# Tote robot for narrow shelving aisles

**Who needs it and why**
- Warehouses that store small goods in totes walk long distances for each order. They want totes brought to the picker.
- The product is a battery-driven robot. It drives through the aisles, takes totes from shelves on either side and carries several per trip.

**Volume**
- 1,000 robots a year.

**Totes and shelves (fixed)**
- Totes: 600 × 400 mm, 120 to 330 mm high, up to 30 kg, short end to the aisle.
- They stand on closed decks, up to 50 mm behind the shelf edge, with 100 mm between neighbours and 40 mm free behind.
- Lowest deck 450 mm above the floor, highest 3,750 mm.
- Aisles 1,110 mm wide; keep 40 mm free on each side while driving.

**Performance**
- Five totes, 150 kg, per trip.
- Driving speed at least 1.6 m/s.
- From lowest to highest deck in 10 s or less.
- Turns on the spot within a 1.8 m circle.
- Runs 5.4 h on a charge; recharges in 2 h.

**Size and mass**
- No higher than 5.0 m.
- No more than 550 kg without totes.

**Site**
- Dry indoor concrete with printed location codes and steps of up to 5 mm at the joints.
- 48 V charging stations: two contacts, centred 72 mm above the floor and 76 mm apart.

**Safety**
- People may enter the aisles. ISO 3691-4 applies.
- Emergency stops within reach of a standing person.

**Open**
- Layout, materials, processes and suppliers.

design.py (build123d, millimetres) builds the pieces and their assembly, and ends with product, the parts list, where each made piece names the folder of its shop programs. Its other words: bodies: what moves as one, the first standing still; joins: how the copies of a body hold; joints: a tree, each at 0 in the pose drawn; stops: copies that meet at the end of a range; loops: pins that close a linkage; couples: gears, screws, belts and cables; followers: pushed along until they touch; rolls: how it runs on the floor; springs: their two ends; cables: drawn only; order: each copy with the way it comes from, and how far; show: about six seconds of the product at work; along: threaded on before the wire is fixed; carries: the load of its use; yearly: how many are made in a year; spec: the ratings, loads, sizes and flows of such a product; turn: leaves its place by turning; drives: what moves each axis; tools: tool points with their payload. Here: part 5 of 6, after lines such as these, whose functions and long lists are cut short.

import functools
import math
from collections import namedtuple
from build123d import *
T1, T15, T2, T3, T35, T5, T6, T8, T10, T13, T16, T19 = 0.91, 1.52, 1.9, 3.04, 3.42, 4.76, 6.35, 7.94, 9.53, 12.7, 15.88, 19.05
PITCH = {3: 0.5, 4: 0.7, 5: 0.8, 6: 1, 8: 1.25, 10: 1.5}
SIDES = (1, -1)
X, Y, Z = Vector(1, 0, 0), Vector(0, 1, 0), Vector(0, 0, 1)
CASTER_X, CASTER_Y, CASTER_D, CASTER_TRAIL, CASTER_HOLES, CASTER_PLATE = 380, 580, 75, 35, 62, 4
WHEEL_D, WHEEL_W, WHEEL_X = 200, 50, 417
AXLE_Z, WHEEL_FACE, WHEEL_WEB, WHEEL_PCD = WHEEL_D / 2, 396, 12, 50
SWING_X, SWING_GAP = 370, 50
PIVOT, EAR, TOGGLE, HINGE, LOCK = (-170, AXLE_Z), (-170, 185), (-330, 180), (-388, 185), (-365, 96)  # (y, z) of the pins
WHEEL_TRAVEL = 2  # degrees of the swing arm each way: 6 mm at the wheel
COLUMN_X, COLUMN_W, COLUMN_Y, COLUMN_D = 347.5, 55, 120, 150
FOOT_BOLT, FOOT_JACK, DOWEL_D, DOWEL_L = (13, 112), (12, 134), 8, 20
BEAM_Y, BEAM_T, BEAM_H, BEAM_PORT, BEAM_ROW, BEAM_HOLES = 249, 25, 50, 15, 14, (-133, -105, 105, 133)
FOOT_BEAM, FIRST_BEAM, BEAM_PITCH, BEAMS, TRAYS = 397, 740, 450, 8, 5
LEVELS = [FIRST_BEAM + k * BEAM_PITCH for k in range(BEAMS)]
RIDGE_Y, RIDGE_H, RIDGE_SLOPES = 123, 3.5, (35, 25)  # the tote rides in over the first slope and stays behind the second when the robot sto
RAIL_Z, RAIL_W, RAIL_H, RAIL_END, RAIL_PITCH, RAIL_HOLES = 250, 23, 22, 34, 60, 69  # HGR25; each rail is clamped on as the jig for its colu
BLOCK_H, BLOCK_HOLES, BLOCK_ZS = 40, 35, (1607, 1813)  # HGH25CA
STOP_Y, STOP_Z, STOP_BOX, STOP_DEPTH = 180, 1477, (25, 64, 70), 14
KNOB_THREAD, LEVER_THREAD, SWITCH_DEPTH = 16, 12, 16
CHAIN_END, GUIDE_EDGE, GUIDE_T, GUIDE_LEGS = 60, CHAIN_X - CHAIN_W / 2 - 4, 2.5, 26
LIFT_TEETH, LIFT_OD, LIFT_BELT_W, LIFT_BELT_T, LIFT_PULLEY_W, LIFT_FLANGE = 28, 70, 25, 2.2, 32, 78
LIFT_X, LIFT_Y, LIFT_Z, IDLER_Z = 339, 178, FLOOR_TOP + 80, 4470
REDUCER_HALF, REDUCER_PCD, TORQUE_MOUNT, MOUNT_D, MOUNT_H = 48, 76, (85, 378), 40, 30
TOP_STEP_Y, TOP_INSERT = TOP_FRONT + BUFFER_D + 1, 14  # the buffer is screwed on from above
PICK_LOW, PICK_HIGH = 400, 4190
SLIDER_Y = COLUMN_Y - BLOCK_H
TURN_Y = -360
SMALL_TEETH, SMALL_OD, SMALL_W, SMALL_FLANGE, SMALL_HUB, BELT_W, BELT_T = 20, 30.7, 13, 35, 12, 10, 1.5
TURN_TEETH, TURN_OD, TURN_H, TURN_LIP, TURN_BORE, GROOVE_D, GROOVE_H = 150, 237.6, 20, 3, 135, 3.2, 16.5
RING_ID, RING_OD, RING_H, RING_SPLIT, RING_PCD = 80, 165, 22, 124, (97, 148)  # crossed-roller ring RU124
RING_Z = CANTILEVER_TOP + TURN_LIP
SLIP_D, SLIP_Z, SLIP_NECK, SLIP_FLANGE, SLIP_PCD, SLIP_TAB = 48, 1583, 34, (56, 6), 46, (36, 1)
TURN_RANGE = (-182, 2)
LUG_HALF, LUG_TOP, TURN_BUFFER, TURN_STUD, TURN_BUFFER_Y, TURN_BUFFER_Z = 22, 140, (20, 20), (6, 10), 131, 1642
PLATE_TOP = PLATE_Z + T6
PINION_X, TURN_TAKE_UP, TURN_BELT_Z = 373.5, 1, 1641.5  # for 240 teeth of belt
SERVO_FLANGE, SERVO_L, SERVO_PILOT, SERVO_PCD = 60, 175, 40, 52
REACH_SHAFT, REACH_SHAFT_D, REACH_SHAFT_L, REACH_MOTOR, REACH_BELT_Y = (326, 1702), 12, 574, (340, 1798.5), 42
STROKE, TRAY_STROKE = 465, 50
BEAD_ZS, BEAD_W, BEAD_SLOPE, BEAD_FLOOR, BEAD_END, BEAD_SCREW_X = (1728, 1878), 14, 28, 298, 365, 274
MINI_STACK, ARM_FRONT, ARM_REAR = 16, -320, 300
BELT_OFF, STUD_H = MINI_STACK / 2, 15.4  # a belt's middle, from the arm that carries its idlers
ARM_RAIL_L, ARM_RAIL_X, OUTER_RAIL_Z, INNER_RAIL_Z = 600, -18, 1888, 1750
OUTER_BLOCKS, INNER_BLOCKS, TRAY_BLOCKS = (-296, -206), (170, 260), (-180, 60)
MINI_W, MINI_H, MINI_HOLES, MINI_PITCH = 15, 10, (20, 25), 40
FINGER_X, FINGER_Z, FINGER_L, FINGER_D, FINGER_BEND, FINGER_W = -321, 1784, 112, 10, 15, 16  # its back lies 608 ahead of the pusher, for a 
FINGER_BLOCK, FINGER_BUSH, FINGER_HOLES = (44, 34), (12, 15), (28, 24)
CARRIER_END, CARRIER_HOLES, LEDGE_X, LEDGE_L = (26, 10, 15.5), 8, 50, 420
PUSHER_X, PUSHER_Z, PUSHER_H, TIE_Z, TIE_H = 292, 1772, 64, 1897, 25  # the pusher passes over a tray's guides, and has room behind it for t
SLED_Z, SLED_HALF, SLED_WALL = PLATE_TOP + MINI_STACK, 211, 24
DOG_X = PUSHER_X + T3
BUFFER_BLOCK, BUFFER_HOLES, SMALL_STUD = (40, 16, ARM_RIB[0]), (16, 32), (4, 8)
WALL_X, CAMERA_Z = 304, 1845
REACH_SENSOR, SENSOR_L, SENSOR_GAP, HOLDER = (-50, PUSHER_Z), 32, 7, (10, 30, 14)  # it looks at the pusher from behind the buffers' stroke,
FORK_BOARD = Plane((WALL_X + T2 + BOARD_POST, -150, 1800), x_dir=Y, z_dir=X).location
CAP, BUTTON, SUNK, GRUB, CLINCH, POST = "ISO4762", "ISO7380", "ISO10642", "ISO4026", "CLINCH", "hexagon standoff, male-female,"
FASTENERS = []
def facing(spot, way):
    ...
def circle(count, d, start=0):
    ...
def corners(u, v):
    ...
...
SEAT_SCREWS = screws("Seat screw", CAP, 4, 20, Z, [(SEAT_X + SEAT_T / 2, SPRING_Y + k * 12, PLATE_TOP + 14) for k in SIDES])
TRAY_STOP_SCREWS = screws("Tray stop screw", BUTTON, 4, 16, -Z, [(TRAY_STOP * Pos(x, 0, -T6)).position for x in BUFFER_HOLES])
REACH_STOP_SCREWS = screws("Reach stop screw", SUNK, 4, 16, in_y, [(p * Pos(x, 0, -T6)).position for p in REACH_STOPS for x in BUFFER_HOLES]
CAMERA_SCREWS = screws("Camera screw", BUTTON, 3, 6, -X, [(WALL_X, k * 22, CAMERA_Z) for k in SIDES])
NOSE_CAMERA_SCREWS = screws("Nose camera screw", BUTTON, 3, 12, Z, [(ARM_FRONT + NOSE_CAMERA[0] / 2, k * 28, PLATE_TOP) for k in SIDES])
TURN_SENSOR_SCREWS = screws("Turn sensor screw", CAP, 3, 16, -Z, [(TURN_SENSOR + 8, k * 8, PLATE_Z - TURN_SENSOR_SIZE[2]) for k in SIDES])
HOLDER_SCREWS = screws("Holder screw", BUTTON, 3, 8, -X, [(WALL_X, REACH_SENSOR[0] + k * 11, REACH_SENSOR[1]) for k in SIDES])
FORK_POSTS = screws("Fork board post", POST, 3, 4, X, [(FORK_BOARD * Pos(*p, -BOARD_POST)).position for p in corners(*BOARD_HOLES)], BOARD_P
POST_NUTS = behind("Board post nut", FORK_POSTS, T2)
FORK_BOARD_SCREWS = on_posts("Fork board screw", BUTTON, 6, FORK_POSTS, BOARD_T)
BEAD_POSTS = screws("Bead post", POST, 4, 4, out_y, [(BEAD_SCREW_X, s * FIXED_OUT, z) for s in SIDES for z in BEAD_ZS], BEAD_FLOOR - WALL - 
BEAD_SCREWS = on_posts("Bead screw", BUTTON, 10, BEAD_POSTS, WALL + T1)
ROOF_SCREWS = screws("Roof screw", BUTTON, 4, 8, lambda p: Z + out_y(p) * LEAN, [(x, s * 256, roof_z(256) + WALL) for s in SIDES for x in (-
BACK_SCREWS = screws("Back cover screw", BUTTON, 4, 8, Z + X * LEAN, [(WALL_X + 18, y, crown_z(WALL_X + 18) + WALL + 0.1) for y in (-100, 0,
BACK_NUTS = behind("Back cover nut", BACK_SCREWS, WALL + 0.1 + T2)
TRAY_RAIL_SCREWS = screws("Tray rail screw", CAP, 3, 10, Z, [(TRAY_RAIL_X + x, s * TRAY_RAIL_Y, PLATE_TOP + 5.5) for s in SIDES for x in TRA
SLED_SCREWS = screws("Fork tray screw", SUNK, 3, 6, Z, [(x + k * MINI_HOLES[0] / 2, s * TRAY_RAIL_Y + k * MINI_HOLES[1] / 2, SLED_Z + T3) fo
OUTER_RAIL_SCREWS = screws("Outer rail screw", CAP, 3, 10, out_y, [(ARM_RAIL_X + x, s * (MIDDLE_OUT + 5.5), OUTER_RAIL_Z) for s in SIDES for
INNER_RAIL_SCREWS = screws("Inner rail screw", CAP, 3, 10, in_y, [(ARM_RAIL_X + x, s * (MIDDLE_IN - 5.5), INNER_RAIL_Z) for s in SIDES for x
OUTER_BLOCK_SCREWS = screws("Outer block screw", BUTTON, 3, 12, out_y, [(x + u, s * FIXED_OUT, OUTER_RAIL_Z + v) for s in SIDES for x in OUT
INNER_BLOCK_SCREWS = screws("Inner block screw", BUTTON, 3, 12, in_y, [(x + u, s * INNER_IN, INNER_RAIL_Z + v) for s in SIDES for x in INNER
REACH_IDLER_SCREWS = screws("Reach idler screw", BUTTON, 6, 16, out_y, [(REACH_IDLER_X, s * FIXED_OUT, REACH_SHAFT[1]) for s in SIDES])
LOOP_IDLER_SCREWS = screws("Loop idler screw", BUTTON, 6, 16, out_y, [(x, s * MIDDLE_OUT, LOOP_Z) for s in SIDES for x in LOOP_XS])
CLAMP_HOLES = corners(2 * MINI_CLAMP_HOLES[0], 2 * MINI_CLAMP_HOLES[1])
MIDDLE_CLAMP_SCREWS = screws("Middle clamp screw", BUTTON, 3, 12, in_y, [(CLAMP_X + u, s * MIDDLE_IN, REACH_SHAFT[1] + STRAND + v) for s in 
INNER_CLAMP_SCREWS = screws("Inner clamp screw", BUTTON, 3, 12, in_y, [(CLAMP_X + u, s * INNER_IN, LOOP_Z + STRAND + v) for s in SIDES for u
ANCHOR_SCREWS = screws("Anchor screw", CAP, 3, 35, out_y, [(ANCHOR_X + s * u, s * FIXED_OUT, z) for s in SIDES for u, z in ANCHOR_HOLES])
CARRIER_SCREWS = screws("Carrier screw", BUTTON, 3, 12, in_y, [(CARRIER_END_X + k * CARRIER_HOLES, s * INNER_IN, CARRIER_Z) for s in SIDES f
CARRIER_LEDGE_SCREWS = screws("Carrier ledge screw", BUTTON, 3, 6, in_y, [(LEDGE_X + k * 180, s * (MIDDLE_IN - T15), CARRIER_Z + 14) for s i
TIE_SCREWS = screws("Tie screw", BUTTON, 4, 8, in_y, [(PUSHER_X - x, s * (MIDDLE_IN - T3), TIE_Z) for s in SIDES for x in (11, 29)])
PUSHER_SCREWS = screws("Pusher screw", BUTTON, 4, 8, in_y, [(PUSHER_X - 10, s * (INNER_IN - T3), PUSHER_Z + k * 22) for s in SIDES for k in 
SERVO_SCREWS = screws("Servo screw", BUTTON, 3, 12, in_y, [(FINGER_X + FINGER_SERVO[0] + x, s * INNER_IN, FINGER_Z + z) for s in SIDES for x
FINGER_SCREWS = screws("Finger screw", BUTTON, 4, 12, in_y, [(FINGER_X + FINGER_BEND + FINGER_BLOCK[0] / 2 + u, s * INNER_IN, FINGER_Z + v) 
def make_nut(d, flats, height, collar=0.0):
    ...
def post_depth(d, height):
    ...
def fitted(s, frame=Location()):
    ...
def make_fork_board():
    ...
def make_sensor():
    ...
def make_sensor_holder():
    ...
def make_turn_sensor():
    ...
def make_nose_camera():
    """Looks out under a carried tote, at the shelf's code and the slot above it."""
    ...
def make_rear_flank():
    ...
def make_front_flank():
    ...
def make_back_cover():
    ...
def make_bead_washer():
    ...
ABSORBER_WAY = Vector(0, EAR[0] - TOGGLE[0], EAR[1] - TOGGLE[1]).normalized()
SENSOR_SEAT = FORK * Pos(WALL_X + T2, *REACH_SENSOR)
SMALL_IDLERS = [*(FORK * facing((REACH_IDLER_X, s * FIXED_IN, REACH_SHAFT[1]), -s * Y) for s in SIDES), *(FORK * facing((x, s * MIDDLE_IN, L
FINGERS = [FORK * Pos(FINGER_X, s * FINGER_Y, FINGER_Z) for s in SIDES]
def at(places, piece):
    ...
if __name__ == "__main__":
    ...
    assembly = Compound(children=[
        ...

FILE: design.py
        FORK * make_nose_camera(),  # Nose camera-1
        FORK * FORK_BOARD * make_fork_board(),  # Fork board-1
        FORK * make_turn_sensor(),  # Turn sensor-1
        SENSOR_SEAT * make_sensor_holder(),  # Sensor holder-1
        SENSOR_SEAT * facing((DOG_X + SENSOR_GAP - WALL_X - T2, 0, 0), X) * make_sensor(),  # Home sensor-1
        SENSOR_SEAT * facing((HOLDER[0], 0, 0), X) * make_nut(8, 13, 4),  # Sensor nut-1
        FORK * make_rear_flank(),  # Rear flank-1
        FORK * make_front_flank(),  # Front flank-1
        FORK * make_back_cover(),  # Back cover-1
        *at([FORK * Pos(BEAD_SCREW_X, s * (BEAD_FLOOR + T1 / 2), z) for s in SIDES for z in BEAD_ZS], make_bead_washer()),  # Bead washer
        *fitted(CASTER_SCREWS),  # Caster screw
        *fitted(BUMPER_SCREWS),  # Bumper screw
        *fitted(REDUCER_SCREWS),  # Reducer screw
        *fitted(WHEEL_SCREWS),  # Wheel screw
        *fitted(LOCK_SCREWS),  # Lock screw
        *fitted(BATTERY_SCREWS),  # Battery screw
        *fitted(READER_SCREWS),  # Reader screw
        *fitted(CHARGE_SCREWS),  # Charge screw
        *fitted(PILLOW_SCREWS),  # Pillow screw
        *fitted(LIFT_MOTOR_SCREWS),  # Lift motor screw
        *fitted(TORQUE_SCREWS),  # Torque mount screw
        *fitted(PULLEY_SCREWS),  # Pulley screw
        *fitted(PILLOW_SET_SCREWS),  # Bearing set screw
        *fitted(FOOT_POST_SCREWS),  # Foot post screw
        *fitted(DECK_POSTS),  # Deck post
        *fitted(BRIDGE_POSTS),  # Bridge post
        *fitted(LEDGE_POSTS),  # Ledge post
        *fitted(NOSE_POSTS),  # Nose post
        *fitted(TAIL_POSTS),  # Tail post
        *fitted(HOOD_POSTS),  # Hood post
        *fitted(SHELF_POSTS),  # Shelf post
        *fitted(POWER_POSTS),  # Power board post
        *fitted(DECK_SCREWS),  # Deck screw
        *fitted(BRIDGE_SCREWS),  # Bridge screw
        *fitted(LEDGE_SCREWS),  # Ledge screw
        *fitted(NOSE_SCREWS),  # Nose guard screw
        *fitted(TAIL_SCREWS),  # Tail guard screw
        *fitted(HOOD_SCREWS),  # Hood screw
        *fitted(SHELF_SCREWS),  # Shelf screw
        *fitted(POWER_SCREWS),  # Power board screw
        *fitted(UNIT_SCREWS),  # Unit screw
        *fitted(FLOOR_UNIT_SCREWS),  # Floor unit screw
        *fitted(SEAM_SCREWS),  # Seam screw
        *fitted(HATCH_SCREWS),  # Hatch screw
        *fitted(SCANNER_SCREWS),  # Scanner screw
        *fitted(SLOPE_SCREWS),  # Slope screw
        *fitted(FOOT_BOLTS),  # Foot bolt
        *fitted(JACK_SCREWS),  # Jack screw
        *fitted(SOLE_SCREWS),  # Sole screw
        *fitted(HEAD_SCREWS),  # Head screw
        *fitted(GUSSET_SCREWS),  # Gusset screw
        *fitted(BEAM_SCREWS),  # Beam screw
        *fitted(RAIL_SCREWS),  # Rail screw
        *fitted(TRAY_SCREWS),  # Tray screw
        *fitted(TENSION_SCREWS),  # Tension screw
        *fitted(TOP_POST_SCREWS),  # Top post screw
        *fitted(TOP_BUFFER_SCREWS),  # Top buffer screw
        *fitted(HEAD_COVER_SCREWS),  # Head cover screw
        *fitted(HEAD_NUTS),  # Head cover nut
        *fitted(STOP_SCREWS),  # Stop box screw
        *fitted(LIMIT_SCREWS),  # Limit screw
        *fitted(GUIDE_SCREWS),  # Guide screw
        *fitted(CHAIN_SCREWS),  # Chain screw
        *fitted(CHAIN_COVER_SCREWS),  # Chain cover screw
        *fitted(CHAIN_COVER_NUTS),  # Chain cover nut
        *fitted(BLOCK_SCREWS),  # Block screw
        *fitted(YOKE_SCREWS),  # Yoke screw
        *fitted(APRON_SCREWS),  # Apron screw
        *fitted(BAR_SCREWS),  # Clamp bar screw
        *fitted(CLAMP_SCREWS),  # Clamp screw
        *fitted(STRIKER_SCREWS),  # Striker screw
        *fitted(SLIDER_SCREWS),  # Slider cover screw
        *fitted(HANGER_SCREWS),  # Hanger screw
        *fitted(LINK_SCREWS),  # Chain end screw
        *fitted(RING_SCREWS, FORK),  # Ring screw
        *fitted(PRESS_SCREWS, FORK),  # Press block screw
        *fitted(DOG_SCREWS, FORK),  # Dog screw
        *fitted(ROTOR_SCREWS, FORK),  # Rotor screw
        *fitted(STATOR_SCREWS, FORK),  # Stator screw
        *fitted(HUB_SCREWS, FORK),  # Hub screw
        *fitted(TURN_MOTOR_SCREWS, FORK),  # Turn motor screw
        *fitted(REACH_MOTOR_SCREWS, FORK),  # Reach motor screw
        *fitted(MOTOR_PLATE_SCREWS, FORK),  # Motor plate screw
        *fitted(MOUNT_SCREWS, FORK),  # Motor mount screw
        *fitted(GUARD_SCREWS, FORK),  # Belt guard screw

        *fitted(ARM_SCREWS, FORK),  # Arm screw
        *fitted(WALL_SCREWS, FORK),  # Wall screw
        *fitted(SEAT_SCREWS, FORK),  # Seat screw
        *fitted(TRAY_STOP_SCREWS, FORK),  # Tray stop screw
        *fitted(REACH_STOP_SCREWS, FORK),  # Reach stop screw
        *fitted(CAMERA_SCREWS, FORK),  # Camera screw
        *fitted(NOSE_CAMERA_SCREWS, FORK),  # Nose camera screw
        *fitted(TURN_SENSOR_SCREWS, FORK),  # Turn sensor screw
        *fitted(HOLDER_SCREWS, FORK),  # Holder screw
        *fitted(FORK_POSTS, FORK),  # Fork board post
        *fitted(POST_NUTS, FORK),  # Board post nut
        *fitted(FORK_BOARD_SCREWS, FORK),  # Fork board screw
        *fitted(BEAD_POSTS, FORK),  # Bead post
        *fitted(BEAD_SCREWS, FORK),  # Bead screw
        *fitted(ROOF_SCREWS, FORK),  # Roof screw
        *fitted(BACK_SCREWS, FORK),  # Back cover screw
        *fitted(BACK_NUTS, FORK),  # Back cover nut
        *fitted(TRAY_RAIL_SCREWS, FORK),  # Tray rail screw
        *fitted(SLED_SCREWS, FORK),  # Fork tray screw
        *fitted(OUTER_RAIL_SCREWS, FORK),  # Outer rail screw
        *fitted(INNER_RAIL_SCREWS, FORK),  # Inner rail screw
        *fitted(OUTER_BLOCK_SCREWS, FORK),  # Outer block screw
        *fitted(INNER_BLOCK_SCREWS, FORK),  # Inner block screw
        *fitted(REACH_IDLER_SCREWS, FORK),  # Reach idler screw
        *fitted(LOOP_IDLER_SCREWS, FORK),  # Loop idler screw
        *fitted(MIDDLE_CLAMP_SCREWS, FORK),  # Middle clamp screw
        *fitted(INNER_CLAMP_SCREWS, FORK),  # Inner clamp screw
        *fitted(ANCHOR_SCREWS, FORK),  # Anchor screw
        *fitted(CARRIER_SCREWS, FORK),  # Carrier screw
        *fitted(CARRIER_LEDGE_SCREWS, FORK),  # Carrier ledge screw
        *fitted(TIE_SCREWS, FORK),  # Tie screw
        *fitted(PUSHER_SCREWS, FORK),  # Pusher screw
        *fitted(SERVO_SCREWS, FORK),  # Servo screw
        *fitted(FINGER_SCREWS, FORK),  # Finger screw
    ])


# ---------------------------------------------------------------- product

BLUE, BLUE_PAINT, BLACK, GREY, ALU, ZINC = "#2764dc plastic", "#2764dc paint", "black paint", "#b4b4b4 paint", "#dcdde0 anodised aluminium", "zinc steel"
STEEL, SHEET_ALU, BAR_ALU, PROFILE_ALU = "mild steel S235", "aluminium 5052-H32", "aluminium 6061-T6", "aluminium 6063-T6"


def made(material, finish, *names):
    return {name: {"folder": name.lower().replace(" ", "_"), "material": material, "finish": finish} for name in names}


def bought(what, finish, grams, material="steel", **more):
    return {"bought": what, "finish": finish, "grams": grams, "material": material, **more}


def thread(d, place, start, end, male=False, pitch=None):
    return {"male": male, "d": d, "pitch": pitch or PITCH[d], "from": (place * Pos(Z=-start)).position, "to": (place * Pos(Z=-end)).position}


def tapped(s, count, start, end, frame=Location()):
    return [thread(s.d, frame.inverse() * p, start, end) for p in s.places[:count]]


def fastener(s):
    if s.head == CLINCH:
        return {"bought": f"{CLINCH} M{s.d}"}
    if s.head != POST:
        return {"bought": f"{s.head} M{s.d}x{s.length}"}
    threads = [thread(s.d, Location(), 0, s.length, True), thread(s.d, Pos(Z=s.height), 0, post_depth(s.d, s.height))]
    return bought(f"{POST} M{s.d} x {s.height:g}", ZINC, round(s.height * s.d * 0.08, 1), threads=threads)


def copies(name, *numbers):
    return [f"{name}-{k}" for k in numbers]


def first(name, count):
    return copies(name, *range(1, count + 1))


def every(*sets):
    return [c for s in sets for c in first(s.name, len(s.places))]


def share(s, k, parts=2):
    """The k-th share (from 1) of a set of screws: one side's, or one caster's."""
    each = len(s.places) // parts
    return every(s)[(k - 1) * each:k * each]


def put(names, way, travel, **more):
    return {"put": [names] if isinstance(names, str) else names, "from": Vector(way), "travel": travel, **more}


def group(name, *steps):
    return {"group": name, "steps": [{"put": [steps[0]] if isinstance(steps[0], str) else steps[0]}, *steps[1:]]}


def driven(s, k=1, parts=1, beyond=2):
    """Steps that drive a set of screws home, or a share of it, one step for each direction."""
    ways = {}
    for name, place in zip(every(s), s.places):
        if name in share(s, k, parts):
            ways.setdefault(tuple(round(v, 5) for v in Plane(place).z_dir), []).append(name)
    return [put(names, way, s.length + beyond) for way, names in ways.items()]


def rail_down(s, k, blocks, stations, slid):
    """Steps that screw down one of a pair of rails; its blocks, at these stations along it, are slid aside for the screws that they cover."""
    step, = driven(s, k, 2)
    covered = [name for name, p in zip(every(s), s.places) if name in step["put"] and any(abs((p.position.Z if slid.Z else p.position.X) - at) < slid.length / 2 for at in stations)]
    return [{**step, "put": [name for name in step["put"] if name not in covered]}, {**step, "put": covered, "aside": dict.fromkeys(blocks, slid)}]


def hinge(name, on, spot, axis, span=None, **more):
    return {"name": name, "type": "hinge", "on": on, "moves": name, "at": Vector(spot), "axis": Vector(axis), **({"range": span} if span else {}), **more}


def slide(name, on, moves, spot, axis, span, **more):
    return {"name": name, "type": "slide", "on": on, "moves": moves, "at": Vector(spot), "axis": Vector(axis), "range": span, **more}


def in_fork(x, y, z):
    return Vector(x, y + TURN_Y, z)


BOTH = [(1, 1, "left"), (2, -1, "right")]
ARMS = [(1, 1, "rear"), (2, -1, "front")]
CASTER_NAMES = ["rear left", "front left", "rear right", "front right"]
STOW = (RIDGE_Y + 8 - TURN_Y + PUSHER_X) / 2  # the reach that leaves a tote behind a tray's ridge
STOW_LIFT = round(LEVELS[1] + BEAM_H / 2 + T2 + RIDGE_H + 1 - SLED_Z - T3)  # just above the second tray's ridge
LIFT_RANGE = [round(PICK_LOW - SLED_Z - T3), round(PICK_HIGH - SLED_Z - T3)]

WHEEL_UNIT = "servo gearmotor 48 V 750 W 3000 rpm, planetary reducer 15:1 with flange output, brake, encoder"
LIFT_UNIT = "servo gearmotor 48 V 1000 W 3000 rpm, bevel-planetary reducer 20:1 with hollow shaft, brake, absolute encoder"
FORK_UNIT = "servo gearmotor 48 V 200 W 3000 rpm with built-in CAN driver and torque-off inputs, planetary reducer 15:1 with cross-drilled shaft, brake, multi-turn absolute encoder"
FINGER_UNIT = "slim geared servo 24 V 12 W, 1.5 Nm, with slotted shaft and position output"
SLIP_UNIT = "capsule slip ring 48 mm: two rings of 15 A, six of 2 A, two Ethernet links"
CASTER_UNIT, ABSORBER_UNIT = "twin-wheel swivel caster 75 mm, polyurethane, 200 kg", "coil-over shock absorber, 160 between eyes"
LIFT_GUIDE, ARM_GUIDE, TRAY_GUIDE = "linear guide HGR25 x 4148 with two HGH25CA blocks", "linear guide MGN15 x 600 with two blocks", "linear guide MGN15 x 400 with two blocks"
SLEW_UNIT, PILLOW_UNIT, IDLER_UNIT = "crossed-roller bearing RU124, sealed", "pillow block bearing UCPH205", "idler pulley HTD 5M 20 teeth on sealed ball bearings"
SHAFT_BEARING, CHAIN_UNIT, STOP_UNIT = "flanged ball bearing F6801-2RS", "cable chain 40 x 25 R50, 2150 long, with tapped steel end brackets", "short-body emergency stop button 22 mm, 14 deep with its two normally closed contacts and their lead, 24 V"
MINI_THREADS = [thread(3, Pos(*p, MINI_STACK), 0, 4.5) for p in corners(*MINI_HOLES)]

PIECES = {
    **made(STEEL, BLACK, "Chassis floor", "Side wall", "Nose skirt", "Tail skirt", "Chassis rim", "Seam bracket", "Ledge bracket", "Drive cheek", "Mast stand", "Stand rib", "Stand tie", "Stand web", "Swing arm", "Adjusting arm", "Arm boss",
           "Scanner guard", "Apron", "Cantilever", "Cantilever rib", "Chain hanger", "Press block", "Turn dog", "Belt guard", "Bead washer"),
    **made(STEEL, GREY, "Sole plate", "Gusset", "Head cover", "Head front", "Stop box", "Chain cover", "Head plate", "Head channel", "Idler cheek", "Carriage cheek", "Slider plate"),
    **made(STEEL, "#808080 paint", "Sloped cover"),
    **made(STEEL, BLUE_PAINT, "Deck"),
    **made(STEEL, ZINC, "Clamp bar", "Motor mount", "Motor plate", "Torque arm", "Lock sleeve", "Coupling", "Striker plate"),
    **made("steel C45", ZINC, "Pivot pin", "Idler axle", "Finger"),
    **made("steel C45", "blackened steel", "Lift shaft", "Reach shaft"),
    **made("spring steel", "blackened steel", "Wheel spring", "Tray spring"),
    **made(SHEET_ALU, BLUE_PAINT, "Left cover", "Right cover", "Hatch"),
    **made(SHEET_ALU, GREY, "Slider cover"),
    **made(SHEET_ALU, ALU, "Shelf", "Cable bridge", "Tray", "Tray bracket", "Rear fixed arm", "Front fixed arm", "Pusher", "Arm tie", "Fork tray", "Fork wall", "Block pad", "Carrier ledge"),
    **made(BAR_ALU, ALU, "Idler spacer", "Anchor block", "Buffer block", "Finger block", "Spring seat", "Clamp plate"),
    **made(BAR_ALU, "#5c5e60 anodised aluminium", "Top post"),
    **made(BAR_ALU, "black anodised aluminium", "Foot post", "Turn pulley", "Turn hub", "Fork plate"),
    **made(PROFILE_ALU, "#dcdde0 paint", "Left column", "Right column"),
    **made(PROFILE_ALU, ALU, "Crossbeam", "Foot beam", "Yoke", "Chain guide", "Rear middle arm", "Front middle arm", "Rear inner arm", "Front inner arm"),
    **made("ABS", BLUE, "Nose shell", "Tail shell", "Rear hood", "Rear flank", "Front flank", "Back cover"),
    **made("PA6", "light grey plastic", "Tray corner"),
    **made("FR4", "green", "Power board", "Fork board"),
    "Nose bumper": bought("safety sensing edge 24 V on its carrier, bent for the nose", "black rubber", 900, "rubber"),
    "Tail bumper": bought("safety sensing edge 24 V on its carrier, bent for the tail", "black rubber", 1000, "rubber"),
    "Caster plate": bought(CASTER_UNIT, ZINC, 400),
    "Caster fork": bought(CASTER_UNIT, ZINC, 450),
    "Caster wheel": bought(CASTER_UNIT, "#d01818 plastic", 400, "TPU"),
    "Bush": bought("wrapped plain bush 16 x 18 x 20, PTFE lined", "bronze", 8, "bronze"),
    "Pivot clip": {"bought": "DIN6799 12"},
    "Clevis pin": bought("clevis pin 10 x 30 with groove", ZINC, 20),
    "Clevis clip": {"bought": "DIN6799 8"},
    "Absorber body": bought(ABSORBER_UNIT, "blackened steel", 380),
    "Absorber rod": bought(ABSORBER_UNIT, "chrome", 160),
    "Wheel motor": bought(WHEEL_UNIT, "dark grey paint", 7000, threads=tapped(REDUCER_SCREWS, 6, T13, 23)),
    "Wheel flange": bought(WHEEL_UNIT, "steel", 900, threads=tapped(WHEEL_SCREWS, 6, WHEEL_WEB, 23)),
    "Drive wheel": bought("drive wheel 200 x 50, polyurethane tyre on an iron hub", "#1c3c8c plastic", 4500, "cast iron"),
    "Battery": bought("lithium iron phosphate battery 48 V 42 Ah with protection, thermistors, remote on-off input and CAN", "dark grey paint", 24000),
    "Code reader": bought("floor code camera with light and inertial unit, 24 V 6 W", "black plastic", 350, "aluminium"),
    "Charge block": bought("charging contact block, two poles, 60 V 60 A", "black plastic", 300, "PA6-GF30"),
    "Servo driver": bought("servo driver 48 V 30 A (90 A peak) with brake output and torque-off inputs", "dark grey paint", 900, "aluminium"),
    "Fuse block": bought("fuse block 58 V with a permanent, a switched and a minus bar of 150 A, and six fuses rated to break 1000 A", "black plastic", 450, "PA6-GF30"),
    "Converter": bought("DC converter 48 V to 24 V 300 W", "aluminium", 600, "aluminium"),
    "Computer": bought("fanless computer 24 V 30 W with three CAN ports, two powered Ethernet ports, 24 V outputs and 5 GHz radio", "black paint", 1300, "aluminium"),
    "Safety controller": bought("safety controller 24 V 5 W, two channels, with six tested outputs of 2 A", "yellow plastic", 500, "PC"),
    "Contactor": bought("DC contactor 48 V 150 A with mirror contact, coil 24 V", "black plastic", 400, "PA6-GF30"),
    "Main fuse": bought("bolt-down fuse 100 A 58 V in its holder", "black plastic", 110, "PA6-GF30"),
    "Precharge resistor": bought("resistor 22 ohm 50 W, aluminium housed", "aluminium", 40, "aluminium"),
    "Service panel": bought("service box with a charging socket 48 V 20 A and a brake release button", "black plastic", 300, "PC"),
    "Brake resistor": bought("brake resistor 5 ohm 100 W, aluminium housed", "aluminium", 120, "aluminium"),
    "Left lamp": bought("LED corner lamp 24 V 2 W, left", "white plastic", 90, "PC"),
    "Right lamp": bought("LED corner lamp 24 V 2 W, right", "white plastic", 90, "PC"),
    "Scanner": bought("laser scanner 24 V 3 W", "black plastic", 170, "PC", threads=tapped(SCANNER_SCREWS, 2, T3, 10, SCANNERS[0])),
    "Antenna": bought("flat adhesive antenna 5 GHz", "black plastic", 15, "ABS"),
    "Stop button": bought(STOP_UNIT, "#d81e1e plastic", 45, "PA6", threads=[thread(22, Location(), 0, STOP_DEPTH, True, 1)]),
    "Stop collar": bought("yellow legend ring for a 22 mm stop button", "yellow plastic", 3, "PC"),
    "Stop nut": bought("ring nut M22 x 1 for a command device", "black plastic", 3, "PA6", threads=[thread(22, Location(), 0, -5, False, 1)]),
    "Reset knob": bought("push button M16 with a 28 mm knob, 24 V", "black plastic", 30, "PA6", threads=[thread(KNOB_THREAD, Location(), 0, SWITCH_DEPTH, True, 1)]),
    "Power lever": bought("lever switch M12 with a sealing boot, 24 V", "nickel", 35, "zinc", threads=[thread(LEVER_THREAD, Location(), 0, SWITCH_DEPTH, True, 1)]),
    "Lift rail": bought(LIFT_GUIDE, "steel", 13300),
    "Lift block": bought(LIFT_GUIDE, "steel", 510, threads=[thread(6, facing((u, SLIDER_Y, v), -Y), 0, 8) for u, v in corners(BLOCK_HOLES, BLOCK_HOLES)]),
    "Idler inner ring": {"bought": "BEARING 6004"},
    "Idler outer ring": {"bought": "BEARING 6004"},
    "Idler roller": bought("toothed idler pulley HTD 8M x 25, 28 teeth, flanged, bored for two 6004 bearings", "aluminium", 210, "aluminium"),
    "Foot dowel": {"bought": f"ISO2338 {DOWEL_D}x{DOWEL_L}"},
    "Yoke dowel": {"bought": f"ISO2338 {DOWEL_D}x{DOWEL_L}"},
    "Corner stud": {"bought": "STUD M4x10"},
    "Corner nut": {"bought": "ISO10511 M4"},
    "Buffer": bought("rubber buffer 30 x 30 with M8 stud", "black rubber", 40, "rubber", threads=[thread(8, Location(), 0, 15, True)]),
    "Top buffer": bought("square rubber buffer 30 x 30 x 70 with a bonded M8 insert", "black rubber", 90, "rubber", threads=[thread(TOP_BUFFER_SCREWS.d, Location(), 0, TOP_INSERT)]),
    "Cable bush": bought("snap-in cable bush for a 9 mm hole", "black plastic", 0.3, "PA6"),
    "Turn buffer": bought("rubber buffer 20 x 20 with M6 stud", "black rubber", 14, "rubber", threads=[thread(TURN_STUD[0], Location(), 0, TURN_STUD[1], True)]),
    "Reach buffer": bought("polyurethane buffer 13 x 10 with M4 stud, 95 Shore A", "black rubber", 3, "TPU", threads=[thread(SMALL_STUD[0], Location(), 0, SMALL_STUD[1], True)]),
    "Tray buffer": bought("polyurethane buffer 13 x 15 with M4 stud, 90 Shore A", "black rubber", 4, "TPU", threads=[thread(SMALL_STUD[0], Location(), 0, SMALL_STUD[1], True)]),
    "Rod buffer": bought("hollow polyurethane buffer 12 x 6 x 15 with a bonded washer, 90 Shore A", "black rubber", 2, "TPU"),
    "Torque mount": bought("rubber mount 40 x 30 with M8 stud and M8 thread", "black rubber", 95, "rubber", threads=[thread(8, Location(), 0, 9, True), thread(8, Pos(Z=MOUNT_H), 0, 12)]),
    "Limit switch": bought("flat inductive limit switch 32 x 20 x 8, range 5 mm, 24 V", "black plastic", 15, "zinc"),
    "Cable chain": bought(CHAIN_UNIT, "black plastic", 900, "PA6", threads=tapped(CHAIN_SCREWS, 2, GUIDE_T, GUIDE_T + 5)),
    "Chain end": bought(CHAIN_UNIT, "black plastic", 40, "PA6", threads=tapped(LINK_SCREWS, 2, T3, T3 + 5)),
    "Lift motor": bought(LIFT_UNIT, "dark grey paint", 9500, threads=tapped(LIFT_MOTOR_SCREWS, 4, T6, 23)),
    "Lift quill": bought(LIFT_UNIT, "steel", 1100),
    "Key": bought("parallel key DIN 6885 A 8 x 7 x 40", "steel", 17),
    "Pillow block": bought(PILLOW_UNIT, "dark green paint", 1000, "cast iron"),
    "Pillow ring": bought(PILLOW_UNIT, "steel", 120, threads=[thread(5, facing((-17, LIFT_Y + s * 17, LIFT_Z), s * Y), 0, 4.5) for s in SIDES]),
    "Lift pulley": bought("timing pulley HTD 8M 28 teeth, 25 bore with keyway", ZINC, 950, threads=[thread(6, facing((0, s * 25, -25), s * Y), 0, 12.5) for s in SIDES]),
    "Lift belt": bought("open-ended timing belt HTD 8M x 25, 8910 long, polyurethane with steel cords", "white rubber", 1400, "TPU"),
    "Outer ring": bought(SLEW_UNIT, "steel", 1500),
    "Inner ring": bought(SLEW_UNIT, "steel", 1100, threads=tapped(HUB_SCREWS, 10, PLATE_TOP - RING_Z - RING_H, PLATE_TOP - RING_Z)),
    "Slip ring stator": bought(SLIP_UNIT, "black anodised aluminium", 190, "aluminium"),
    "Slip ring rotor": bought(SLIP_UNIT, "black anodised aluminium", 110, "aluminium", threads=tapped(ROTOR_SCREWS, 4, T6, T6 + SLIP_FLANGE[1])),
    "Turn belt": bought("high-torque timing belt HTD 5M x 15, 1200 long, 70 N a tooth and cm", "black rubber", 70, "TPU"),
    "Motor belt": bought("high-torque timing belt HTD 5M x 15, 295 long, 70 N a tooth and cm", "black rubber", 18, "TPU"),
    "Reach belt": bought("timing belt HTD 5M x 10, 1330 long, steel cords", "black rubber", 50, "TPU"),
    "Loop belt": bought("timing belt HTD 5M x 10, 1230 long, steel cords", "black rubber", 46, "TPU"),
    "Fork motor": bought(FORK_UNIT, "dark grey paint", 2300, threads=[thread(5, facing((*p, 0), -Z), 0, 12) for p in circle(4, SERVO_PCD, 45)]),
    "Fork motor shaft": bought(FORK_UNIT, "steel", 70),
    "Wide pulley": bought("timing pulley HTD 5M x 15, 20 teeth, 12 bore, cross-drilled", "aluminium", 38, "aluminium"),
    "Small pulley": bought("timing pulley HTD 5M x 10, 20 teeth, 12 bore, cross-drilled", "aluminium", 30, "aluminium"),
    "Cross pin": bought("spring pin ISO 8752 4 x 20", "blackened steel", 2),
    "Shaft outer ring": bought(SHAFT_BEARING, "steel", 5),
    "Shaft inner ring": bought(SHAFT_BEARING, "steel", 2),
    "Idler stud": bought(IDLER_UNIT, "steel", 12, threads=[thread(6, Rot(X=180), 0, STUD_H)]),
    "Idler wheel": bought(IDLER_UNIT, "aluminium", 22, "aluminium"),
    "Belt clamp": bought("comb clamp for an HTD 5M x 10 belt", "aluminium", 28, "aluminium", threads=[thread(3, facing((*p, 0), -Z), 0, 10) for p in CLAMP_HOLES]),
    "Carrier end": bought("tapped end link of a micro cable chain 10 x 11 R18, 545 long", ZINC, 20, "zinc", threads=[thread(3, facing((k * CARRIER_HOLES, 0, 0), -Z), 0, 8.5) for k in SIDES]),
    "Arm rail": bought(ARM_GUIDE, "stainless steel", 640),
    "Arm block": bought(ARM_GUIDE, "stainless steel", 60, threads=MINI_THREADS),
    "Tray rail": bought(TRAY_GUIDE, "stainless steel", 425),
    "Tray block": bought(TRAY_GUIDE, "stainless steel", 60, threads=MINI_THREADS),
    "Finger servo": bought(FINGER_UNIT, "black anodised aluminium", 85, "aluminium", threads=tapped(SERVO_SCREWS, 2, T5, T5 + FINGER_W, FORK.inverse() * FINGERS[0])),
    "Servo shaft": bought(FINGER_UNIT, "steel", 10),
    "Finger bush": bought("wrapped plain bush 10 x 12 x 15, PTFE lined", "bronze", 4, "bronze"),
    "Coupling pin": bought("spring pin ISO 8752 3 x 14", "blackened steel", 0.5),
    "Shoulder screw": bought("shoulder screw 6 x 125, M5", "blackened steel", 31, threads=[thread(5, Location(), 0, 9.5, True)]),
    "Tray nut": {"bought": "ISO7040 M5"},
    "Finger washer": bought("thrust washer 10 x 15 x 1, PTFE lined", "bronze", 1, "bronze"),
    "Camera": bought("2D pick camera with ring light and tote sensor, powered over Ethernet, 5 W", "black plastic", 130, "aluminium", threads=tapped(CAMERA_SCREWS, 2, T2, 8)),
    "Nose camera": bought("slim code and depth camera with light, powered over Ethernet, 4 W", "black plastic", 60, "aluminium", threads=tapped(NOSE_CAMERA_SCREWS, 2, T6, 14)),
    "Turn sensor": bought("flat inductive proximity switch 40 x 26 x 12, range 4 mm, 24 V, lead at its end", "black plastic", 25, "PBT-GF30"),
    "Sensor holder": bought("mounting block for an M8 proximity switch", "aluminium", 9, "aluminium", threads=[thread(8, facing((0, 0, 0), -X), 0, HOLDER[0], False, 1), *tapped(HOLDER_SCREWS, 2, T2, T2 + HOLDER[0], Pos(WALL_X + T2, *REACH_SENSOR))]),
    "Home sensor": bought("diffuse photoelectric proximity switch M8, range 10 mm, 24 V, lead at its end", "nickel", 10, threads=[thread(8, Location(), 0, -SENSOR_L, True, 1)]),
    "Sensor nut": bought("lock nut M8 x 1", "nickel", 3, threads=[thread(8, Location(), 0, -4, False, 1)]),
    **{s.name: fastener(s) for s in FASTENERS},
}

BODIES = {
    "base": ["Chassis floor-1"],
    **{f"{side} swing": [f"Swing arm-{k}", f"Arm boss-{k}", *copies("Bush", 2 * k - 1, 2 * k), f"Wheel motor-{k}", *share(REDUCER_SCREWS, k), f"Clevis pin-{k}", f"Clevis clip-{k}"] for k, _, side in BOTH},
    **{f"{side} wheel": [f"Wheel flange-{k}", f"Drive wheel-{k}", *share(WHEEL_SCREWS, k)] for k, _, side in BOTH},
    **{f"{side} absorber": [f"Absorber body-{k}"] for k, _, side in BOTH},
    **{f"{side} absorber rod": [f"Absorber rod-{k}"] for k, _, side in BOTH},
    **{f"{name} swivel": [f"Caster fork-{k}"] for k, name in enumerate(CASTER_NAMES, 1)},
    **{f"{name} caster": [f"Caster wheel-{k}"] for k, name in enumerate(CASTER_NAMES, 1)},
    "lift shaft": ["Lift shaft-1", "Lift quill-1", *first("Key", 3), *first("Pillow ring", 2), *first("Lift pulley", 2), *every(PULLEY_SCREWS, PILLOW_SET_SCREWS)],
    **{f"{side} idler": [f"Idler roller-{k}", *copies("Idler outer ring", 2 * k - 1, 2 * k)] for k, _, side in BOTH},
    "carriage": ["Yoke-1", *first("Lift block", 4), *first("Carriage cheek", 2), *first("Slider plate", 2), "Apron-1", "Cantilever-1", *first("Cantilever rib", 2), *first("Clamp bar", 2), *first("Clamp plate", 4),
                 *first("Yoke dowel", 4), *first("Slider cover", 2), *first("Striker plate", 2), "Chain hanger-1", "Chain end-1", "Turn pulley-1", "Outer ring-1", "Press block-1", "Slip ring stator-1",
                 *every(BLOCK_SCREWS, YOKE_SCREWS, APRON_SCREWS, BAR_SCREWS, CLAMP_SCREWS, STRIKER_SCREWS, SLIDER_SCREWS, HANGER_SCREWS, LINK_SCREWS, RING_SCREWS, PRESS_SCREWS, STATOR_SCREWS)],

    "fork": ["Fork plate-1", "Inner ring-1", "Turn hub-1", "Turn belt-1", "Belt guard-1", *first("Fork motor", 2), "Motor mount-1", *first("Shaft outer ring", 3), "Motor belt-1", *first("Reach belt", 2), *first("Idler stud", 2),
             *copies("Belt clamp", 5, 6), *first("Anchor block", 2), "Rear fixed arm-1", "Front fixed arm-1", *first("Arm block", 4), *first("Tray rail", 2), "Spring seat-1", "Tray spring-1", "Fork wall-1", "Camera-1",
             "Slip ring rotor-1", *first("Turn dog", 2), *first("Turn buffer", 2), "Motor plate-1", *first("Block pad", 2), *first("Carrier end", 2), "Nose camera-1", "Turn sensor-1", "Buffer block-5", "Tray buffer-1",
             "Fork board-1", "Sensor holder-1", "Home sensor-1", "Sensor nut-1", "Rear flank-1", "Front flank-1", "Back cover-1", *first("Bead washer", 4),
             *every(HUB_SCREWS, TURN_MOTOR_SCREWS, REACH_MOTOR_SCREWS, MOUNT_SCREWS, GUARD_SCREWS, ARM_SCREWS, WALL_SCREWS, SEAT_SCREWS, CAMERA_SCREWS, FORK_POSTS, FORK_BOARD_SCREWS, BEAD_POSTS, BEAD_SCREWS,
                    ROOF_SCREWS, BACK_SCREWS, BACK_NUTS, POST_NUTS, TRAY_RAIL_SCREWS, OUTER_BLOCK_SCREWS, REACH_IDLER_SCREWS, ANCHOR_SCREWS,
                    DOG_SCREWS, ROTOR_SCREWS, MOTOR_PLATE_SCREWS, NOSE_CAMERA_SCREWS, TURN_SENSOR_SCREWS, HOLDER_SCREWS, TRAY_STOP_SCREWS)],
    "turn pinion": ["Fork motor shaft-1", "Wide pulley-1", "Cross pin-1"],
    "reach pinion": ["Fork motor shaft-2", "Wide pulley-2", "Cross pin-2"],
    "reach shaft": ["Reach shaft-1", "Wide pulley-3", *first("Small pulley", 2), *copies("Cross pin", 3, 4, 5), *first("Shaft inner ring", 3)],
    "middle arms": ["Rear middle arm-1", "Front middle arm-1", "Arm tie-1", *first("Arm rail", 4), *first("Loop belt", 2), *copies("Idler stud", 3, 4, 5, 6), *first("Belt clamp", 2), *first("Carrier ledge", 2),
                    *first("Buffer block", 4), *first("Reach buffer", 4), *every(OUTER_RAIL_SCREWS, INNER_RAIL_SCREWS, LOOP_IDLER_SCREWS, MIDDLE_CLAMP_SCREWS, TIE_SCREWS, CARRIER_LEDGE_SCREWS, REACH_STOP_SCREWS)],
    **{f"belt idler {k}": [f"Idler wheel-{k}"] for k in range(1, 7)},
    "inner arms": ["Rear inner arm-1", "Front inner arm-1", "Pusher-1", *copies("Arm block", 5, 6, 7, 8), *copies("Block pad", 3, 4), *copies("Belt clamp", 3, 4), *copies("Carrier end", 3, 4), *first("Finger servo", 2),
                   *first("Finger block", 2), *first("Finger bush", 4), *every(INNER_BLOCK_SCREWS, INNER_CLAMP_SCREWS, PUSHER_SCREWS, SERVO_SCREWS, FINGER_SCREWS, CARRIER_SCREWS)],
    **{f"{side} finger": [f"Servo shaft-{k}", f"Finger-{k}", f"Finger washer-{k}", f"Coupling-{k}", *copies("Coupling pin", 2 * k - 1, 2 * k)] for k, _, side in ARMS},
    "fork tray": ["Fork tray-1", *first("Tray block", 4), "Shoulder screw-1", "Rod buffer-1", "Tray nut-1", *every(SLED_SCREWS)],
}

JOINTS = [
    *(hinge(f"{side} swing", "base", (s * SWING_X, *PIVOT), X, [-WHEEL_TRAVEL, WHEEL_TRAVEL]) for _, s, side in BOTH),
    *(hinge(f"{side} wheel", f"{side} swing", (s * WHEEL_X, 0, AXLE_Z), X) for _, s, side in BOTH),
    *(hinge(f"{side} absorber", "base", (s * SWING_X, *TOGGLE), X, [-3, 3]) for _, s, side in BOTH),
    *(slide(f"{side} absorber stroke", f"{side} absorber", f"{side} absorber rod", (s * SWING_X, *EAR), ABSORBER_WAY, [-3.1, 3.1]) for _, s, side in BOTH),
    *(hinge(f"{name} swivel", "base", (*p, 100), Z) for name, p in zip(CASTER_NAMES, CASTERS)),
    *(hinge(f"{name} caster", f"{name} swivel", (x, y + CASTER_TRAIL, CASTER_D / 2), X) for name, (x, y) in zip(CASTER_NAMES, CASTERS)),
    slide("lift", "base", "carriage", (0, COLUMN_Y - RAIL_H / 2, sum(BLOCK_ZS) / 2), Z, LIFT_RANGE),
    hinge("lift shaft", "base", (0, LIFT_Y, LIFT_Z), X),
    *(hinge(f"{side} idler", "base", (s * LIFT_X, LIFT_Y, IDLER_Z), X) for _, s, side in BOTH),
    {**hinge("turn", "carriage", in_fork(0, 0, RING_Z + RING_H / 2), Z, list(TURN_RANGE)), "moves": "fork"},
    hinge("turn pinion", "fork", in_fork(PINION_X, 0, TURN_BELT_Z), Z),
    slide("reach", "fork", "middle arms", in_fork(OUTER_BLOCKS[1], 0, OUTER_RAIL_Z), -X, [0, STROKE]),
    slide("second stage", "middle arms", "inner arms", in_fork(INNER_BLOCKS[0], 0, INNER_RAIL_Z), -X, [0, STROKE]),
    hinge("reach pinion", "fork", in_fork(REACH_MOTOR[0], REACH_BELT_Y, REACH_MOTOR[1]), -Y),
    hinge("reach shaft", "fork", in_fork(REACH_SHAFT[0], 0, REACH_SHAFT[1]), -Y),
    *(hinge(f"belt idler {k}", "fork" if k < 3 else "middle arms", (p * Pos(Z=BELT_OFF)).position, -Y) for k, p in enumerate(SMALL_IDLERS, 1)),
    *(hinge(f"{side} finger", "inner arms", (FINGERS[k - 1] * Pos(FINGER_BEND + FINGER_BLOCK[0] / 2)).position, s * X, [0, 90]) for k, s, side in ARMS),
    slide("tray slide", "fork", "fork tray", in_fork(0, 0, SLED_Z), -X, [0, TRAY_STROKE]),
]

COUPLES = [
    {"follows": "lift shaft", "drive": "lift", "ratio": 360 / (8 * LIFT_TEETH), "between": ["Lift pulley-1", "Clamp plate-1"], "belt": "Lift belt-1"},
    *({"follows": f"{side} idler", "drive": "lift shaft", "between": [f"Idler roller-{k}", f"Lift pulley-{k}"], "belt": f"Lift belt-{k}"} for k, _, side in BOTH),
    {"follows": "turn pinion", "drive": "turn", "ratio": -TURN_TEETH / SMALL_TEETH, "between": ["Wide pulley-1", "Turn pulley-1"], "belt": "Turn belt-1"},
    {"follows": "reach shaft", "drive": "reach", "ratio": 360 / (5 * SMALL_TEETH), "between": ["Small pulley-1", "Belt clamp-1"], "belt": "Reach belt-1"},
    {"follows": "reach pinion", "drive": "reach shaft", "between": copies("Wide pulley", 2, 3), "belt": "Motor belt-1"},
    *({"follows": f"belt idler {k}", "drive": "reach shaft", "between": [f"Idler wheel-{k}", f"Small pulley-{k}"], "belt": f"Reach belt-{k}"} for k in (1, 2)),
    {"follows": "second stage", "drive": "reach", "ratio": 1, "between": ["Belt clamp-3", "Belt clamp-5"], "belt": "Loop belt-1"},
    *({"follows": f"belt idler {2 * k + 2}", "drive": f"belt idler {2 * k + 1}", "between": copies("Idler wheel", 2 * k + 2, 2 * k + 1), "belt": f"Loop belt-{k}"} for k in (1, 2)),
]


def joined(how, names, to):
    return [[name, to, how] for name in names]


WALLS = [*first("Side wall", 2), "Nose skirt-1", "Tail skirt-1"]
PINNED = [*first("Wide pulley", 3), *first("Small pulley", 2)]
JOINS = [
    *joined("weld", [*WALLS, *first("Drive cheek", 4), *first("Mast stand", 4), *first("Stand tie", 4), *first("Stand web", 2)], "Chassis floor-1"),
    *(join for k in range(1, 5) for join in joined("weld", [f"Stand rib-{k}", f"Stand tie-{k}", f"Stand web-{(k + 1) // 2}"], f"Mast stand-{k}")),
    *([f"Stand tie-{k}", f"Side wall-{(k + 1) // 2}", "weld"] for k in range(1, 5)),
    *([f"Foot dowel-{k}", to, "press"] for k in range(1, 5) for to in (f"Mast stand-{k}", f"Sole plate-{(k + 1) // 2}")),
    *([f"Yoke dowel-{k}", to, "press"] for k in range(1, 5) for to in ("Yoke-1", f"Carriage cheek-{(k + 1) // 2}")),
    *joined("weld", [*WALLS, *first("Seam bracket", 4), *first("Ledge bracket", 2)], "Chassis rim-1"),
    *([f"Arm boss-{k}", arm, "weld"] for k, arm in enumerate([*first("Swing arm", 2), *first("Adjusting arm", 2)], 1)),
    *([f"Bush-{k}", f"Arm boss-{(k + 1) // 2}", "press"] for k in range(1, 9)),
    *([f"Gusset-{k}", f"Sole plate-{(k + 1) // 2}", "weld"] for k in range(1, 5)),
    *([f"Tray bracket-{k}", f"Tray-{k}", "weld"] for k in range(1, TRAYS + 1)),  # spot welds
    *joined("weld", ["Head channel-1", *first("Idler cheek", 4)], "Head plate-1"),
    ["Head front-1", "Head cover-1", "weld"],
    *([f"Idler outer ring-{k}", f"Idler roller-{(k + 1) // 2}", "press"] for k in range(1, 5)),
    *([f"Slider plate-{k}", f"Carriage cheek-{k}", "weld"] for k in (1, 2)),
    *joined("weld", ["Cantilever-1", *first("Cantilever rib", 2)], "Apron-1"),
    *joined("weld", first("Cantilever rib", 2), "Cantilever-1"),
    *joined("press", first("Shaft inner ring", 3), "Reach shaft-1"),  # a push fit: the outer pulleys locate the shaft, which slides out once the pins are driven out
    ["Shaft outer ring-3", "Motor mount-1", "press"],
    *joined("press", every(HEAD_NUTS), "Head channel-1"), *joined("press", every(POST_NUTS, BACK_NUTS), "Fork wall-1"), *joined("press", every(CHAIN_COVER_NUTS), "Chain guide-1"),
    *([f"Corner stud-{k}", f"Tray-{(k + 1) // 2}", "press"] for k in range(1, 2 * TRAYS + 1)),
    *([f"{name}-{k}", f"{to}-{(k + 1) // 2}", "press"] for name, to in (("Finger bush", "Finger block"), ("Coupling pin", "Coupling")) for k in range(1, 5)),
    *([f"Coupling pin-{2 * k - 1}", f"Finger-{k}", "press"] for k in (1, 2)),
    *([f"Shaft outer ring-{k}", f"{side.capitalize()} fixed arm-1", "press"] for k, _, side in ARMS),
    *([f"Cross pin-{k}", to, "press"] for k in range(1, 6) for to in (PINNED[k - 1], f"Fork motor shaft-{k}" if k < 3 else "Reach shaft-1")),
    # the cable bushes snap in; their barbs are left out
    ["Cable bush-1", "Nose skirt-1", "press"], ["Cable bush-2", "Tail skirt-1", "press"], ["Cable bush-3", "Left column-1", "press"],
    *joined("glue", ["Left lamp-1", "Right lamp-1", *first("Antenna", 2)], "Nose shell-1"),  # adhesive foam tape
]


def wheel_unit(k, s):
    """Steps for one wheel: its arms are welded and bushed aside, pinned in, and the absorber goes between them."""
    def arm(name, plate, boss):
        return group(name, plate, put(f"Arm boss-{boss}", X, 40), put(f"Bush-{2 * boss - 1}", -X, 25), put(f"Bush-{2 * boss}", X, 25))

    unit = arm(f"wheel unit {k}", f"Swing arm-{k}", k)
    unit["steps"] += [put([f"Wheel motor-{k}", f"Wheel flange-{k}"], -s * X, 45), *driven(REDUCER_SCREWS, k, 2), put(f"Drive wheel-{k}", s * X, 20), *driven(WHEEL_SCREWS, k, 2)]
    return [unit, {"put": [f"@wheel unit {k}"], "path": [Z * 30, Y * -20, Z * 200]}, put(f"Pivot pin-{k}", -s * X, 80), put(f"Pivot clip-{k}", Z, 20),
            arm(f"adjusting arm {k}", f"Adjusting arm-{k}", k + 2), put(f"@adjusting arm {k}", Z, 160), put(f"Pivot pin-{k + 2}", -s * X, 80), put(f"Pivot clip-{k + 2}", Z, 20),
            put(f"Lock sleeve-{k}", Y, 50), *driven(LOCK_SCREWS, k, 2),
            group(f"absorber {k}", f"Absorber body-{k}", put(f"Wheel spring-{k}", ABSORBER_WAY, 95), put(f"Absorber rod-{k}", ABSORBER_WAY, 75)), put(f"@absorber {k}", Z, 60),
            put(copies("Clevis pin", k, k + 2), -s * X, 35), put(copies("Clevis clip", k, k + 2), Z, 15)]


def head_idler(k):
    return [group(f"idler {k}", f"Idler roller-{k}", *(put([f"Idler inner ring-{n}", f"Idler outer ring-{n}"], way, 15) for n, way in ((2 * k - 1, -X), (2 * k, X)))),
            put(f"@idler {k}", Z, 80), put(copies("Idler spacer", 2 * k - 1, 2 * k), Z, 50), put(f"Idler axle-{k}", X * (3 - 2 * k), 85)]


def mast():
    """The ladder is bolted up lying on the bench."""
    steps = ["Left column-1", put(["Foot beam-1", *first("Crossbeam", BEAMS)], -X, 20), put("Right column-1", -X, 20), *driven(BEAM_SCREWS)]
    for k in (1, 2):
        blocks = copies("Lift block", 2 * k - 1, 2 * k)
        steps += [group(f"foot {k}", f"Sole plate-{k}", put(copies("Gusset", 2 * k - 1, 2 * k), Z, 20)), put(f"@foot {k}", Y, 320), put([f"Lift rail-{k}", *blocks], -Y, 20), *rail_down(RAIL_SCREWS, k, blocks, BLOCK_ZS, Z * 100)]
    return group("mast", *steps, *driven(SOLE_SCREWS), *driven(GUSSET_SCREWS))


def lift_drive():
    steps = ["Lift shaft-1", put("Key-2", Z, 10), put(["Lift motor-1", "Lift quill-1"], X, 450), put("Torque arm-1", X, 330), *driven(LIFT_MOTOR_SCREWS)]
    for k, s, _ in BOTH:
        steps += [put([f"Pillow block-{k}", f"Pillow ring-{k}"], s * X, 115), put(f"Key-{2 * k - 1}", Z, 10), put(f"Lift pulley-{k}", s * X, 55)]
    return group("lift drive", *steps, *driven(PULLEY_SCREWS), *driven(PILLOW_SET_SCREWS))


def carriage():
    steps = ["Yoke-1"]
    for k, s, side in BOTH:
        steps += [put(copies("Yoke dowel", 2 * k - 1, 2 * k), s * X, 20), group(f"{side} cheek", f"Carriage cheek-{k}", put(f"Slider plate-{k}", s * X, 20)), put(f"@{side} cheek", s * X, 20)]
    bracket = group("bracket", "Apron-1", put("Cantilever-1", -Y, 20), put(first("Cantilever rib", 2), -Z, 100))
    return group("carriage", *steps, *driven(YOKE_SCREWS), put(first("Striker plate", 2), -Z, 20), *driven(STRIKER_SCREWS), bracket, put("@bracket", -Y, 20), *driven(APRON_SCREWS))


def belt_clamp(k, s):
    """The clamp is set into the column's slot above the carriage and slid down."""
    return [group(f"lift clamp {k}", f"Clamp bar-{k}", put(copies("Clamp plate", 2 * k - 1, 2 * k), -Y, 20), *driven(CLAMP_SCREWS, k, 2)), {"put": [f"@lift clamp {k}"], "path": [Z * 150, X * s * -70]}]


def laid(how, *names):
    return [{"put": [name], "in_place": how} for name in names]


def stop_switch(k, way):
    return [put(f"Stop collar-{k}", way, 10), put(f"Stop button-{k}", way, 25), put(f"Stop nut-{k}", -way, 22)]


def pinned(k, way, travel):
    return [put(PINNED[k - 1], way, travel), put(f"Cross pin-{k}", X, 25)]


def small_idler(n, s):
    return put([f"Idler stud-{n}", f"Idler wheel-{n}"], -s * Y, 20)


def fixed_section(k, s, side):
    return [group(f"fixed section {k}", f"{side.capitalize()} fixed arm-1", put([f"Shaft outer ring-{k}", f"Shaft inner ring-{k}"], -s * Y, 10), small_idler(k, s), *driven(REACH_IDLER_SCREWS, k, 2),
                  put(f"Anchor block-{k}", -s * Y, 20), put([f"Belt clamp-{k + 4}", f"Carrier end-{k}"], -s * Y, 20), *driven(ANCHOR_SCREWS, k, 2)), put(f"@fixed section {k}", s * Y, 70), *driven(ARM_SCREWS, k, 2)]


def middle_section(k, s, side):
    """It goes in from the bay, with its comb clamp onto its belt; so does the inner section."""
    def rail(n, way, fixing, stations, slid):
        blocks = copies("Arm block", 2 * n - 1, 2 * n)
        return [put([f"Arm rail-{n}", *blocks], way, 20), *rail_down(fixing, k, blocks, stations, slid)]

    middle = group(f"middle section {k}", f"{side.capitalize()} middle arm-1", *rail(k, s * Y, OUTER_RAIL_SCREWS, OUTER_BLOCKS, X * 50), *rail(k + 2, -s * Y, INNER_RAIL_SCREWS, INNER_BLOCKS, X * -50),
                   put(f"Block pad-{k}", s * Y, 10), put(f"Block pad-{k + 2}", -s * Y, 10), put(f"Carrier ledge-{k}", -s * Y, 20), *driven(CARRIER_LEDGE_SCREWS, k, 2),
                   put(copies("Buffer block", 2 * k - 1, 2 * k), s * Y, 20), *driven(REACH_STOP_SCREWS, k, 2), put(f"Reach buffer-{2 * k - 1}", X, 12), put(f"Reach buffer-{2 * k}", -X, 12),
                   small_idler(2 * k + 1, s), small_idler(2 * k + 2, s), *driven(LOOP_IDLER_SCREWS, k, 2), put(f"Belt clamp-{k}", s * Y, 20), *driven(MIDDLE_CLAMP_SCREWS, k, 2))
    return [middle, put(f"@middle section {k}", -s * Y, 60), *driven(OUTER_BLOCK_SCREWS, k, 2), *laid("wound", f"Loop belt-{k}")]


def inner_section(k, s, side):
    finger = group(f"finger unit {k}", f"Finger block-{k}", put(f"Finger bush-{2 * k - 1}", -X, 20), put(f"Finger bush-{2 * k}", X, 20), put(f"Finger-{k}", -X, 65),
                   put(f"Finger washer-{k}", X, 20), put(f"Coupling-{k}", X, 20), put(copies("Coupling pin", 2 * k - 1, 2 * k), Z, 20))
    inner = group(f"inner section {k}", f"{side.capitalize()} inner arm-1", finger, put(f"@finger unit {k}", s * Y, 20), *driven(FINGER_SCREWS, k, 2), put([f"Finger servo-{k}", f"Servo shaft-{k}"], X, 20), *driven(SERVO_SCREWS, k, 2),
                  put([f"Belt clamp-{k + 2}", f"Carrier end-{k + 2}"], s * Y, 20), *driven(INNER_CLAMP_SCREWS, k, 2), *driven(CARRIER_SCREWS, k, 2))
    return [inner, put(f"@inner section {k}", -s * Y, 40), *driven(INNER_BLOCK_SCREWS, k, 2)]


def reach_drive():
    mount = group("reach mount", "Motor mount-1", put(["Shaft outer ring-3", "Shaft inner ring-3"], -Y, 10))
    motor = group("reach motor", "Motor plate-1", put(["Fork motor-2", "Fork motor shaft-2"], Y, 45), *driven(REACH_MOTOR_SCREWS), *pinned(2, -Y, 35))
    return group("reach drive", "Reach shaft-1", *pinned(3, Y, 280), mount, put("@reach mount", Y, 260), motor, put("@reach motor", Y, 60), *laid("wound", "Motor belt-1"), *driven(MOTOR_PLATE_SCREWS),
                 *pinned(4, Y, 40), *pinned(5, -Y, 40))


def fork():
    dogs = (step for k, s, _ in ARMS for step in (group(f"dog {k}", f"Turn dog-{k}", put(f"Turn buffer-{k}", -X.rotate(Axis.Z, -s * TURN_RANGE[1]), 12)), put(f"@dog {k}", -Z, 20)))
    return [
        put("Turn pulley-1", Z, 30), put(["Outer ring-1", "Inner ring-1"], Z, 30), *driven(RING_SCREWS), put("Turn hub-1", Z, 20),
        group("plate", "Fork plate-1", *dogs, *driven(DOG_SCREWS)), put("@plate", Z, 50), *driven(HUB_SCREWS), put(["Slip ring stator-1", "Slip ring rotor-1"], -Z, 80), *driven(ROTOR_SCREWS), *driven(STATOR_SCREWS),
        put(["Nose camera-1", "Turn sensor-1"], -X, 40), *driven(NOSE_CAMERA_SCREWS), *driven(TURN_SENSOR_SCREWS),
        *(step for k in (1, 2) for blocks in [copies("Tray block", 2 * k - 1, 2 * k)] for step in (put([f"Tray rail-{k}", *blocks], Z, 20), *rail_down(TRAY_RAIL_SCREWS, k, blocks, TRAY_BLOCKS, X * -50))),
        put("Buffer block-5", Z, 20), *driven(TRAY_STOP_SCREWS), put("Tray buffer-1", -X, 12),
        group("wall", "Fork wall-1", *driven(POST_NUTS), *driven(BACK_NUTS), put("Camera-1", X, 40), *driven(CAMERA_SCREWS), *driven(FORK_POSTS), put("Fork board-1", X, 30), *driven(FORK_BOARD_SCREWS),
              put("Sensor holder-1", X, 20), *driven(HOLDER_SCREWS), put("Home sensor-1", X, 20), put("Sensor nut-1", X, 20)), put("@wall", Z, 200), *driven(WALL_SCREWS),
        *fixed_section(*ARMS[0]), reach_drive(), {"put": ["@reach drive"], "path": [Y * -10, X * 130]}, *driven(MOUNT_SCREWS), *fixed_section(*ARMS[1]),
        # the endless turn belt lies round the fixed pulley from before the fork plate, and goes up with the pinion
        put(["Fork motor-1", "Fork motor shaft-1"], Z, 330), *driven(TURN_MOTOR_SCREWS, beyond=60), *pinned(1, -Z, 35), *laid("wound", "Turn belt-1"), put("Press block-1", Y, 30), *driven(PRESS_SCREWS),
        put("Belt guard-1", -Z, 50), *driven(GUARD_SCREWS),
        # the endless reach belts hang on the shaft as it goes in, and are only now led round their idlers
        *laid("wound", *first("Reach belt", 2)), *(step for arm in ARMS for step in middle_section(*arm)), put("Arm tie-1", -X, 650), *driven(TIE_SCREWS),
        *(step for arm in ARMS for step in inner_section(*arm)),
        group("sprung tray", "Fork tray-1", put("Tray spring-1", X, 60), put("Spring seat-1", X, 20), group("rod", "Shoulder screw-1", put("Rod buffer-1", -X, 140)), put("@rod", X, 140), put("Tray nut-1", -X, 10)),
        {"put": ["@sprung tray"], "path": [X * -140, Z * 280]}, *driven(SLED_SCREWS), *driven(SEAT_SCREWS),
        {"put": ["Pusher-1"], "path": [Z * 45, X * -100, Z * 170]}, *driven(PUSHER_SCREWS), *driven(BEAD_POSTS),
        {"put": ["Rear flank-1"], "path": [Y * 70, Z * -10, X * 800]}, put("Front flank-1", -Y, 170), *(put(copies("Bead washer", 2 * k - 1, 2 * k), s * Y, 10) for k, s, _ in ARMS), *driven(BEAD_SCREWS), *driven(ROOF_SCREWS),
        put("Back cover-1", X, 160), *driven(BACK_SCREWS)]
